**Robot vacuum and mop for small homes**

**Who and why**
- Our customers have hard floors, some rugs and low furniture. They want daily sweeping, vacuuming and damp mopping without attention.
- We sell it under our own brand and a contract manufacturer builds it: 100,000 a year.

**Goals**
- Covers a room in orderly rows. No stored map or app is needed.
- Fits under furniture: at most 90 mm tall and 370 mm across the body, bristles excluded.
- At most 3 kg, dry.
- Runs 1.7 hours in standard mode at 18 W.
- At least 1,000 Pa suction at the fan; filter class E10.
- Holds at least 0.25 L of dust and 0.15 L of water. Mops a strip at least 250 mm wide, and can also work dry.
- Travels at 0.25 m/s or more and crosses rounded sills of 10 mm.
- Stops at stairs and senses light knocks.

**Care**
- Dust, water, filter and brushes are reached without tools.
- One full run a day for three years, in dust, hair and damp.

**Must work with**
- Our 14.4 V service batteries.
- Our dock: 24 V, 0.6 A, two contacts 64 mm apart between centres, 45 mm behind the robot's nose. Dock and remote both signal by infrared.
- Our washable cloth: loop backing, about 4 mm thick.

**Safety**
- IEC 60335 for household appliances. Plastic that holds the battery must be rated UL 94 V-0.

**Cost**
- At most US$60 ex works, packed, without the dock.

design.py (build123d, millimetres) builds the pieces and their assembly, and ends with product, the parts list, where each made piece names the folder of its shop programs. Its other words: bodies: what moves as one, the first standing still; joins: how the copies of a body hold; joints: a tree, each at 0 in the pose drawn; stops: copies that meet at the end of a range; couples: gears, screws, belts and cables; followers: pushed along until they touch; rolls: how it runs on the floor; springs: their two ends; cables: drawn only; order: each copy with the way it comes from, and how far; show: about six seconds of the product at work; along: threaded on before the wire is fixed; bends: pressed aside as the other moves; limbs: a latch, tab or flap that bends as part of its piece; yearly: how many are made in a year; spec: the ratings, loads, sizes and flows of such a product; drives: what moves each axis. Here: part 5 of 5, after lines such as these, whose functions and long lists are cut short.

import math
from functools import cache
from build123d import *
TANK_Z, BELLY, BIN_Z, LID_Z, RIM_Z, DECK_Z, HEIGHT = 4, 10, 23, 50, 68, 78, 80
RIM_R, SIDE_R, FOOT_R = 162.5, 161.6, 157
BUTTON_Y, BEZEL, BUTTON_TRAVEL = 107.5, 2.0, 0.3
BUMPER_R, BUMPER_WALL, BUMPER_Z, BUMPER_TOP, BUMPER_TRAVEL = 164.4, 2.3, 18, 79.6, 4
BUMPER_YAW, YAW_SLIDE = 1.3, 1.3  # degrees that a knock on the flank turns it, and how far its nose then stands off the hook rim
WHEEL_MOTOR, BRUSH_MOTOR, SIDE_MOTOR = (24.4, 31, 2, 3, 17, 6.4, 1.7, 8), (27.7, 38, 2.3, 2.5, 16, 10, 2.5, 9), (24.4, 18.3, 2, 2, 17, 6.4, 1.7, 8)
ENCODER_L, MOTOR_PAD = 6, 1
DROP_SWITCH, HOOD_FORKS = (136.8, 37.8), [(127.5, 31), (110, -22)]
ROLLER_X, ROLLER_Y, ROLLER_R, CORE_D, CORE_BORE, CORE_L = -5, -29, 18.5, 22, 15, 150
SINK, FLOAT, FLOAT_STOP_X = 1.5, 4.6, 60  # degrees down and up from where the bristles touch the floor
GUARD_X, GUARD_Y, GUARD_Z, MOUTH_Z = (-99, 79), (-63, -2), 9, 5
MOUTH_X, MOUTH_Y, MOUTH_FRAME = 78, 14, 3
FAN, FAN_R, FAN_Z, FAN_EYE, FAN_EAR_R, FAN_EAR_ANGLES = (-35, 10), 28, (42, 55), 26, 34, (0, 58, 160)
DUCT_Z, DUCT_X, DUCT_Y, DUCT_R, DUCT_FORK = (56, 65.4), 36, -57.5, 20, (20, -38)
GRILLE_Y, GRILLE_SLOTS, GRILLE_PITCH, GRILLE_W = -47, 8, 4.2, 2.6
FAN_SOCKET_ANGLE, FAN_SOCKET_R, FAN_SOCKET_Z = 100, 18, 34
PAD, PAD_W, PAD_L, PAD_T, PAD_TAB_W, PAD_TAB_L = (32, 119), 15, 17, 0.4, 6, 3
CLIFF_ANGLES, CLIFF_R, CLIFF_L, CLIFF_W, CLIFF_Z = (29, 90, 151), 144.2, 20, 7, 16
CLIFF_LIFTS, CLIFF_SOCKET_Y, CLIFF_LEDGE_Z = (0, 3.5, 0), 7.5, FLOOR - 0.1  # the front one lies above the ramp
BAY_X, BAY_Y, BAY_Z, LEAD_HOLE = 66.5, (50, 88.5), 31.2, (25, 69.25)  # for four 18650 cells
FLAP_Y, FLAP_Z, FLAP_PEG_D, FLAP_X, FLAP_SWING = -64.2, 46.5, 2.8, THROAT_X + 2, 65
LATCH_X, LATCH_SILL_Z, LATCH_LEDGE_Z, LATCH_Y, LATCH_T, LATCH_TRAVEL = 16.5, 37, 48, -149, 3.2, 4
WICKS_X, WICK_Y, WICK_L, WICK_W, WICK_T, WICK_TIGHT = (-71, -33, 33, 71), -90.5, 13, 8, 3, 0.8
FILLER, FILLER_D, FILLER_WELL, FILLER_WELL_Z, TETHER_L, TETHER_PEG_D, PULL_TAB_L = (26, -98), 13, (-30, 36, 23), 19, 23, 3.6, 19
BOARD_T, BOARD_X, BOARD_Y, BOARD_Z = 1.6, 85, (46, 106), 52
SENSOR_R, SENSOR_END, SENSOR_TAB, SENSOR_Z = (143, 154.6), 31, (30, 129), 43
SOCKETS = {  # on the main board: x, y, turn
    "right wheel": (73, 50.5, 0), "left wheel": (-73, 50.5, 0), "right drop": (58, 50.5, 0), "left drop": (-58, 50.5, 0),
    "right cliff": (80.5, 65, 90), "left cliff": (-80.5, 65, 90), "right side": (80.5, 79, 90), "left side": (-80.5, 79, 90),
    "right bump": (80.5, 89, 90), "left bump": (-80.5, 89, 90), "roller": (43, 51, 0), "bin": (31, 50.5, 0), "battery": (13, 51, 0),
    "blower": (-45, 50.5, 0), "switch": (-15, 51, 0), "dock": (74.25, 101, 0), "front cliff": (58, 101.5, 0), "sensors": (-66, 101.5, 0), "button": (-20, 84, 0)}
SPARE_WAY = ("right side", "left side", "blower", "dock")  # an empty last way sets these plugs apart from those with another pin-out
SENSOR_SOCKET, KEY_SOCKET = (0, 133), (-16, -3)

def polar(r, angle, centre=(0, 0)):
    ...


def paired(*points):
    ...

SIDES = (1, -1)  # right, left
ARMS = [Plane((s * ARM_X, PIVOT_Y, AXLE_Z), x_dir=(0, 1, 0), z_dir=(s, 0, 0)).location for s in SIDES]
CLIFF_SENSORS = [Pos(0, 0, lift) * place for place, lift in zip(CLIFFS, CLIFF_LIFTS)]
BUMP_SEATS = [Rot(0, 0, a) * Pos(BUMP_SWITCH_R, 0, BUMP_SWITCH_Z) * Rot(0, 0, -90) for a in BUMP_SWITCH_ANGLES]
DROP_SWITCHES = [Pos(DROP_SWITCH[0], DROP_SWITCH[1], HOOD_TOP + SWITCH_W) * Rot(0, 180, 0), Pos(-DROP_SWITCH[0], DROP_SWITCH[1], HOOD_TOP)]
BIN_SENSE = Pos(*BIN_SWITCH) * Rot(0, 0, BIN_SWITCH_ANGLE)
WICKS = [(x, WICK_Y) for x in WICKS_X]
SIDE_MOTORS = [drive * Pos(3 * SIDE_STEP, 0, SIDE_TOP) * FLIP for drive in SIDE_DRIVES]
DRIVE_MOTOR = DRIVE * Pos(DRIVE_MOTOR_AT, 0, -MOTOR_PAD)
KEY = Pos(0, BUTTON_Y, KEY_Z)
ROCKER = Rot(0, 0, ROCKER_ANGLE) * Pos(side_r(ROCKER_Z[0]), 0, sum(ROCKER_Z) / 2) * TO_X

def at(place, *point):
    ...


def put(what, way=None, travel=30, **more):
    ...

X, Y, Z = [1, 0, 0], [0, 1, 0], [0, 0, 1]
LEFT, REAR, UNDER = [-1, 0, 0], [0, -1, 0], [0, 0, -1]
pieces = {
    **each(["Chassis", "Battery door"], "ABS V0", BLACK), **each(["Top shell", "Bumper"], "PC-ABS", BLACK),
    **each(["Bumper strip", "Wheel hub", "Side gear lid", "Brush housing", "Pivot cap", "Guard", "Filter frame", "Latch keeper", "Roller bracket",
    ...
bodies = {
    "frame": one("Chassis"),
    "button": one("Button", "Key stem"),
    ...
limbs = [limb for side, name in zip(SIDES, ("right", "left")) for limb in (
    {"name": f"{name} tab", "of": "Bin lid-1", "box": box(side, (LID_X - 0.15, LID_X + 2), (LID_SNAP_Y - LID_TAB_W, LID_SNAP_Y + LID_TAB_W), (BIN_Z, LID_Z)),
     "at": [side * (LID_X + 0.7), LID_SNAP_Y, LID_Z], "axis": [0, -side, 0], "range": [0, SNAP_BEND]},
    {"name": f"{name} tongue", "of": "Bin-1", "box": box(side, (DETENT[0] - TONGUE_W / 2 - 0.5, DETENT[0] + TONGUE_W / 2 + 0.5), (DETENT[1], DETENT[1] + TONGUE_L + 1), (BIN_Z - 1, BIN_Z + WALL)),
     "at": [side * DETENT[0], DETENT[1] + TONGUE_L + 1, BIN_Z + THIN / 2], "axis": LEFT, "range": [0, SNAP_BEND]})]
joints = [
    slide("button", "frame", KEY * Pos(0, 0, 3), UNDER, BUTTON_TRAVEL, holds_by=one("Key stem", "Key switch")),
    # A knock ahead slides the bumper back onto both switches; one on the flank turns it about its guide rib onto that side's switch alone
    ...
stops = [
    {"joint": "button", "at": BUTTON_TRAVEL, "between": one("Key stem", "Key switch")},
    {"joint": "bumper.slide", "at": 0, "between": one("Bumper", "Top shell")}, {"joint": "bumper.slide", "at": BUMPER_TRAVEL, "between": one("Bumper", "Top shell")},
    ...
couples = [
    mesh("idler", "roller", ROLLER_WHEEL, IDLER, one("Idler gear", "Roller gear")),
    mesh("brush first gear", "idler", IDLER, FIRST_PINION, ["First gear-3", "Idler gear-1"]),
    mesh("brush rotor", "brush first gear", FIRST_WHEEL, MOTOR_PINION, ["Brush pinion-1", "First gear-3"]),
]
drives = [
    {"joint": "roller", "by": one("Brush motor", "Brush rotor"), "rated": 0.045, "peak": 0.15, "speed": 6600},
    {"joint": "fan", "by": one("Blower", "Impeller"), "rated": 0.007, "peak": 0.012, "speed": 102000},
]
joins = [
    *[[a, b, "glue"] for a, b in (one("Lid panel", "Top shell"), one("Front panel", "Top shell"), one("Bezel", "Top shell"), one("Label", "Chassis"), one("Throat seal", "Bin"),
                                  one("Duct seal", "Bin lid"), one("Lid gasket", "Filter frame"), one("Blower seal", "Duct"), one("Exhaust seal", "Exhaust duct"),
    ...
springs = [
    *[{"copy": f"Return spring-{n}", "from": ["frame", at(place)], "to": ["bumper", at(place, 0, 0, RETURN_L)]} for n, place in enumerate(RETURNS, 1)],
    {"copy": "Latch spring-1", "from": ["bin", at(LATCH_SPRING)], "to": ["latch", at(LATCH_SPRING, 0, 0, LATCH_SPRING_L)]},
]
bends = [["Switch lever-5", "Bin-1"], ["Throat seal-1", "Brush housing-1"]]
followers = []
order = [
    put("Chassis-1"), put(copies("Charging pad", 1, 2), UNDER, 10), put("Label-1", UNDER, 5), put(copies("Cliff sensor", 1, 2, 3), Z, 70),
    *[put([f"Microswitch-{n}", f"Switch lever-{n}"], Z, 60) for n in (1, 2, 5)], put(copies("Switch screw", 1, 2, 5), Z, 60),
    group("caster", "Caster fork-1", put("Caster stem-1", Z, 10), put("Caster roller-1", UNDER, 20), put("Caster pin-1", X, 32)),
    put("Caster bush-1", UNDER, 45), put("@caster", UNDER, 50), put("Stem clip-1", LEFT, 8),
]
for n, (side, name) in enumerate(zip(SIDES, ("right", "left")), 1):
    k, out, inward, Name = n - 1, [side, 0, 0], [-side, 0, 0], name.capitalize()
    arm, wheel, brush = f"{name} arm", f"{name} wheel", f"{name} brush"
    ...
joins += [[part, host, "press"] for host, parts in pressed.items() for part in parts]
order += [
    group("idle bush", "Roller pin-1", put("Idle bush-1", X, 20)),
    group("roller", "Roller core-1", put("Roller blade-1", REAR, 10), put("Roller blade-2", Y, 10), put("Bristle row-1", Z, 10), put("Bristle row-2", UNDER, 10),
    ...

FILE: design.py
order = [*(step for step in order if "group" in step), {"group": "body", "steps": [step for step in order if "put" in step]},
         put("@bin"), put("@body", Y, 115, aside={"Latch-1": [0, 0, -LATCH_TRAVEL]})]


COLOURS = ("red", "white", "yellow", "blue", "green", "orange", "brown", "grey", "purple")


def core(d, colour, points, moving=None):
    """One wire, straight at both ends. Its last two points lie on the moving body, if there is one."""
    points = [Vector(p) for p in points]
    runs = [(b - a).normalized() for a, b in zip(points, points[1:])]
    ways = [runs[0], runs[0], *((a + b).normalized() for a, b in zip(runs[1:-2], runs[2:-1])), runs[-1], runs[-1]]
    return {"d": d, "finish": f"{colour} plastic", "through": [[moving if moving and k >= len(points) - 2 else "frame", [round(v, 1) for v in p], [round(v, 2) for v in w]]
                                                               for k, (p, w) in enumerate(zip(points, ways))]}


def terminals(place, middle, way, pitch, count=2, row=X):
    """The last straights of the wires that end on a row of terminals."""
    ends = [Vector(middle) + Vector(row) * pitch * (k - (count - 1) / 2) for k in range(count)]
    return [[Vector(at(place, *p)) for p in (end + Vector(way) * 4, end)] for end in ends]


def socket_pins(socket, count, pitch):
    (x, y, turn), ways = SOCKETS[socket], count + (socket in SPARE_WAY)
    return [[end, end + Vector(0, 0, 6)] for _, end in terminals(Pos(x, y, BOARD_Z + BOARD_T) * Rot(0, 0, turn), (0, 0, 0), Z, pitch, ways)[:count]]


def lead(wire, socket, way, ends, moving=None, colours=None):
    """A round bundle with a core for each terminal, from a socket of the main board along its way."""
    (d, pitch), count = wire, len(ends)
    pins = socket_pins(socket, count, pitch)
    points, across, frames = [Vector(p) for p in (pins[0][1], *way, ends[0][0])], pins[-1][0] - pins[0][0], []
    for before, here, after in zip(points, points[1:], points[2:]):
        along = ((here - before).normalized() + (after - here).normalized()).normalized()
        across = (across - along * across.dot(along)).normalized()
        frames.append(Plane(here, x_dir=across, z_dir=along).location)
    if across.dot(ends[-1][1] - ends[0][1]) < 0:
        if count > 2:  # plugs are wired pin to pin: the bundle takes a half twist
            frames = [frame * Rot(0, 0, 180 * k / (len(frames) - 1)) for k, frame in enumerate(frames)]
        else:
            ends = ends[::-1]
    seats = sorted(polar(d / 2 / math.sin(math.pi / count), 360 * k / count) for k in range(count))
    return [core(d, colour, [*pin, *(at(frame, *seat) for frame in frames), *end], moving)
            for colour, pin, seat, end in zip(colours or (*COLOURS[:count - 1], "black"), pins, seats, ends)]


def solder_tags(place, motor):
    return terminals(place, (0, 0, -motor[1] - 2.5), UNDER, motor[0] - 7.5)


def on_side(side, *points):
    return [(side * x, y, z) for x, y, z in points]


POWER, SIGNAL = (1.3, 2.5), (0.9, 2)  # diameter of a core and pitch of its plug: 22 AWG in JST XH, 26 AWG in JST PH
FINE = (0.8, SIGNAL[1])  # 28 AWG, from JST PH to the button board's JST SH
dock_pins = socket_pins("dock", 2, POWER[1])
pad_backs = [terminals(Pos(*place), (0, 0, BELLY + PAD_T), Z, 0, 1)[0] for place in paired(PAD)]
rocker_tags = [end for y in (-3.5, 3.5) for end in terminals(ROCKER, (0, y, -16), UNDER, 1.4)]
cliff_sockets = [terminals(place, (0, CLIFF_SOCKET_Y, CLIFF_Z + 2.5), Z, 1.2, 4) for place in CLIFF_SENSORS]

# Rails: pack 14.4 V, 2.5 A at full power and 5.7 A with every motor stalled, through doubled wires and contacts, the 6 A main switch and a 6.3 A fuse;
#   5 V 0.3 A from a buck converter that shuts off under 12 V; 3.3 V 0.2 A from a regulator;
#   dock 24 V 0.6 A through the pads to a charger chip, which needs no controller to start. The pack's middle wire is its thermistor's.
# The controller's PWM gives the 12 V motors their voltage, and it stops a motor whose shunt shows more than the peak torque.
# Wheel motors (1 A stalled): a DRV8870 bridge each; their Hall encoders on 3.3 V to timer inputs; one six-wire lead each.
# Roller motor (2 A stalled) and side motors (0.3 A): a low-side MOSFET with shunt and flywheel diode each; two wires.
# Blower (1.1 A): pack voltage, a PWM input that is pulled low to stop it, and a speed signal; four wires. Cliff sensors: 3.3 V, pulse and an analogue input; four wires each.
# Bumper, drop and bin switches: pulled-up inputs; two wires each. Sensor board: 3.3 V, ten wires. Button board: 3.3 V, four wires.
# Stopping: the button or a dropped wheel halts the drives; the main switch cuts them from the pack.
# Brush motors, switches and pads come with their leads soldered on, so that the line only pushes plugs in.
cables = [
    *lead(POWER, "battery", [(13, 42, 67), (13, 32.5, 58), (12, 42, 44), (10, 70, 42), (18, 86, 42), (35, 85, 42), (42, 72, 44), (33, 68, 47)],
          terminals(Pos(*LEAD_HOLE), (0, 0, BAY_Z + 1.6), Z, POWER[1], 5), colours=("red", "red", "white", "black", "black")),  # the loop lets the pack come out to be unplugged
    *lead(POWER, "switch", [(-20, 44, 67.5), (-50, 37, 68), (-78, 20, 66), (-88, -10, 66), (-98, -21.5, 65), (-HOOD_FORKS[1][0], HOOD_FORKS[1][1], 65), (-120, -24, 64.5), (-125, -35, 62.5)],
          rocker_tags, colours=("orange", "orange", "red", "red")),
    *lead(POWER, "roller", [(42, 43, 68), (37, 28, 66), (34, 16, 60)], solder_tags(DRIVE_MOTOR, BRUSH_MOTOR), "brush unit"),
    *lead(SIGNAL, "blower", [(-45, 46, 64.5), (-43, 42, 56), (-41, 40.5, 40)],
          terminals(Pos(*FAN) * Rot(0, 0, FAN_SOCKET_ANGLE), (FAN_SOCKET_R - 3, 0, FAN_SOCKET_Z), X, 1.5, 4, REAR)),
    *lead(SIGNAL, "bin", [(28, 44, 67), (17, 5, 68.5), (*DUCT_FORK, 68.5), (42, -50, 68), (78, -51, 60), (91.5, -50.6, 42)], terminals(BIN_SENSE, (0, -3.5, 3.2), Z, 10)),
    *lead(SIGNAL, "front cliff", [(52, 108, 66), (40, 115, 60), (24, 119, 42), (10, 130, 37), (-5, 142, 35.5)], cliff_sockets[1]),
    *lead(SIGNAL, "sensors", [(-62, 108, 68), (-40, 124, 67), (-8, 132, 63)], terminals(Pos(*SENSOR_SOCKET), (0, 0, SENSOR_Z + BOARD_T), Z, SIGNAL[1], 10)),
    *lead(FINE, "button", [(-21, 79, 66), (-24, 66, 66), (-10, 58, 66), (14, 60, 66), (28, 70, 66), (22, 84, 66), (0, 87, 67), (-14, 92, 69.6)],
          terminals(KEY, (*KEY_SOCKET, 0.6), REAR, 1, 4)),  # 150 long, so that it is plugged in with the shell held open
    core(POWER[0], "red", [*dock_pins[0], (68, 106, 65), (50, 111, 60), (34, 117, 40), *pad_backs[0]]),
    core(POWER[0], "black", [*dock_pins[1], (68, 108, 63), (48, 113, 56), (20, 110, 47), (-20, 110, 44), (-31, 117, 32), *pad_backs[1]]),
]
for k, (side, name) in enumerate(zip(SIDES, ("right", "left"))):
    cables += [
        *lead(SIGNAL, f"{name} wheel", on_side(side, (73, 42.5, 68), (72, 34, 58), (71, 36, 44), (74, 44, 36)),
              terminals(ARMS[k], (-8.5, 0, -WHEEL_MOTOR[1] - ENCODER_L), UNDER, SIGNAL[1], 6, Y), f"{name} arm"),
        *lead(SIGNAL, f"{name} drop", on_side(side, (62, 52, 66), (85, 47, 68), (112, 36, 63.5), (*HOOD_FORKS[0], 60.5), (135, 26, 59.5)), terminals(DROP_SWITCHES[k], (0, -4.5, 2.9), REAR, 10)),
        *lead(SIGNAL, f"{name} side", on_side(side, (85, 82, 66), (88, 98, 66), (78, 109, 62)), solder_tags(SIDE_MOTORS[k], SIDE_MOTOR)),
        *lead(SIGNAL, f"{name} cliff", on_side(side, (89, 67, 67), (107, 76, 59), (118, 78, 38)), cliff_sockets[2 * k]),
        *lead(SIGNAL, f"{name} bump", on_side(side, (81, 95, 68), (88, 106, 61), (86, 110, 44), (82, 121, 37)), terminals(BUMP_SEATS[k], (0, -3.5, 3.2), Z, 10)),
    ]


def cleaning(roll, turns):
    return {"move": {"roll": roll, "right brush": 360 * turns, "left brush": 360 * turns, "roller": 1080 * turns, "fan": 2160 * turns}, "seconds": 2.5, "steady": True}


product = {
    "name": "Robot vacuum and mop",
    "yearly": 100000,
    "pieces": pieces,
    "bodies": bodies,
    "joins": joins,
    "joints": joints,
    "stops": stops,
    "couples": couples,
    "drives": drives,
    "springs": springs,
    "bends": bends,
    "limbs": limbs,
    "followers": followers,
    "rolls": {"along": Y, "wheels": [["right wheel", "Tyre-1"], ["left wheel", "Tyre-2"], ["caster roller", "Caster roller-1"], ["tank roller", "Tank roller-1"]]},
    "cables": cables,
    "order": order,
    "show": [
        {"move": {"button": BUTTON_TRAVEL}, "seconds": 0.2}, {"move": {"button": 0, "flap": FLAP_SWING}, "seconds": 0.2}, cleaning(300, 4),
        {"move": {"bumper.slide": BUMPER_TRAVEL, "brush unit": FLOAT}, "seconds": 0.3}, {"move": {"bumper.slide": YAW_SLIDE, "bumper.turn": BUMPER_YAW}, "seconds": 0.2},
        {"move": {"bumper.slide": 0, "bumper.turn": 0, "brush unit": 0}, "seconds": 0.2}, cleaning(0, 8),
        {"move": {"flap": 0}, "seconds": 0.2},
    ],
    # In the standard mode blower (at 70 % speed), roller, wheels, side brushes and boards take 5.5 + 5 + 4 + 2 + 1.5 W from the pack's 50.4 Wh, which leaves room for ageing;
    # at full suction on carpet they take 36 W, and a new pack lasts 1.4 h.
    "spec": {"size": [2 * BUMPER_R, None, HEIGHT], "grams": 2700, "volts": 14.4, "watts": 18, "run_hours": 1.7,
             "flows": [{"of": "air", "in": [ROLLER_X + 20, ROLLER_Y - MOUTH_Y + 0.5, MOUTH_Z + 1], "out": [*polar(SIDE_R - 1, 180 - math.degrees(math.asin((GRILLE_Y + GRILLE_PITCH / 2) / (SIDE_R - 1)))), sum(FAN_Z) / 2], "open": {"flap": FLAP_SWING}},
                       {"of": "water", "in": [*FILLER, FILLER_WELL_Z - 6], "out": [*WICKS[1], TANK_Z + WICK_T + 0.4]}]},
}
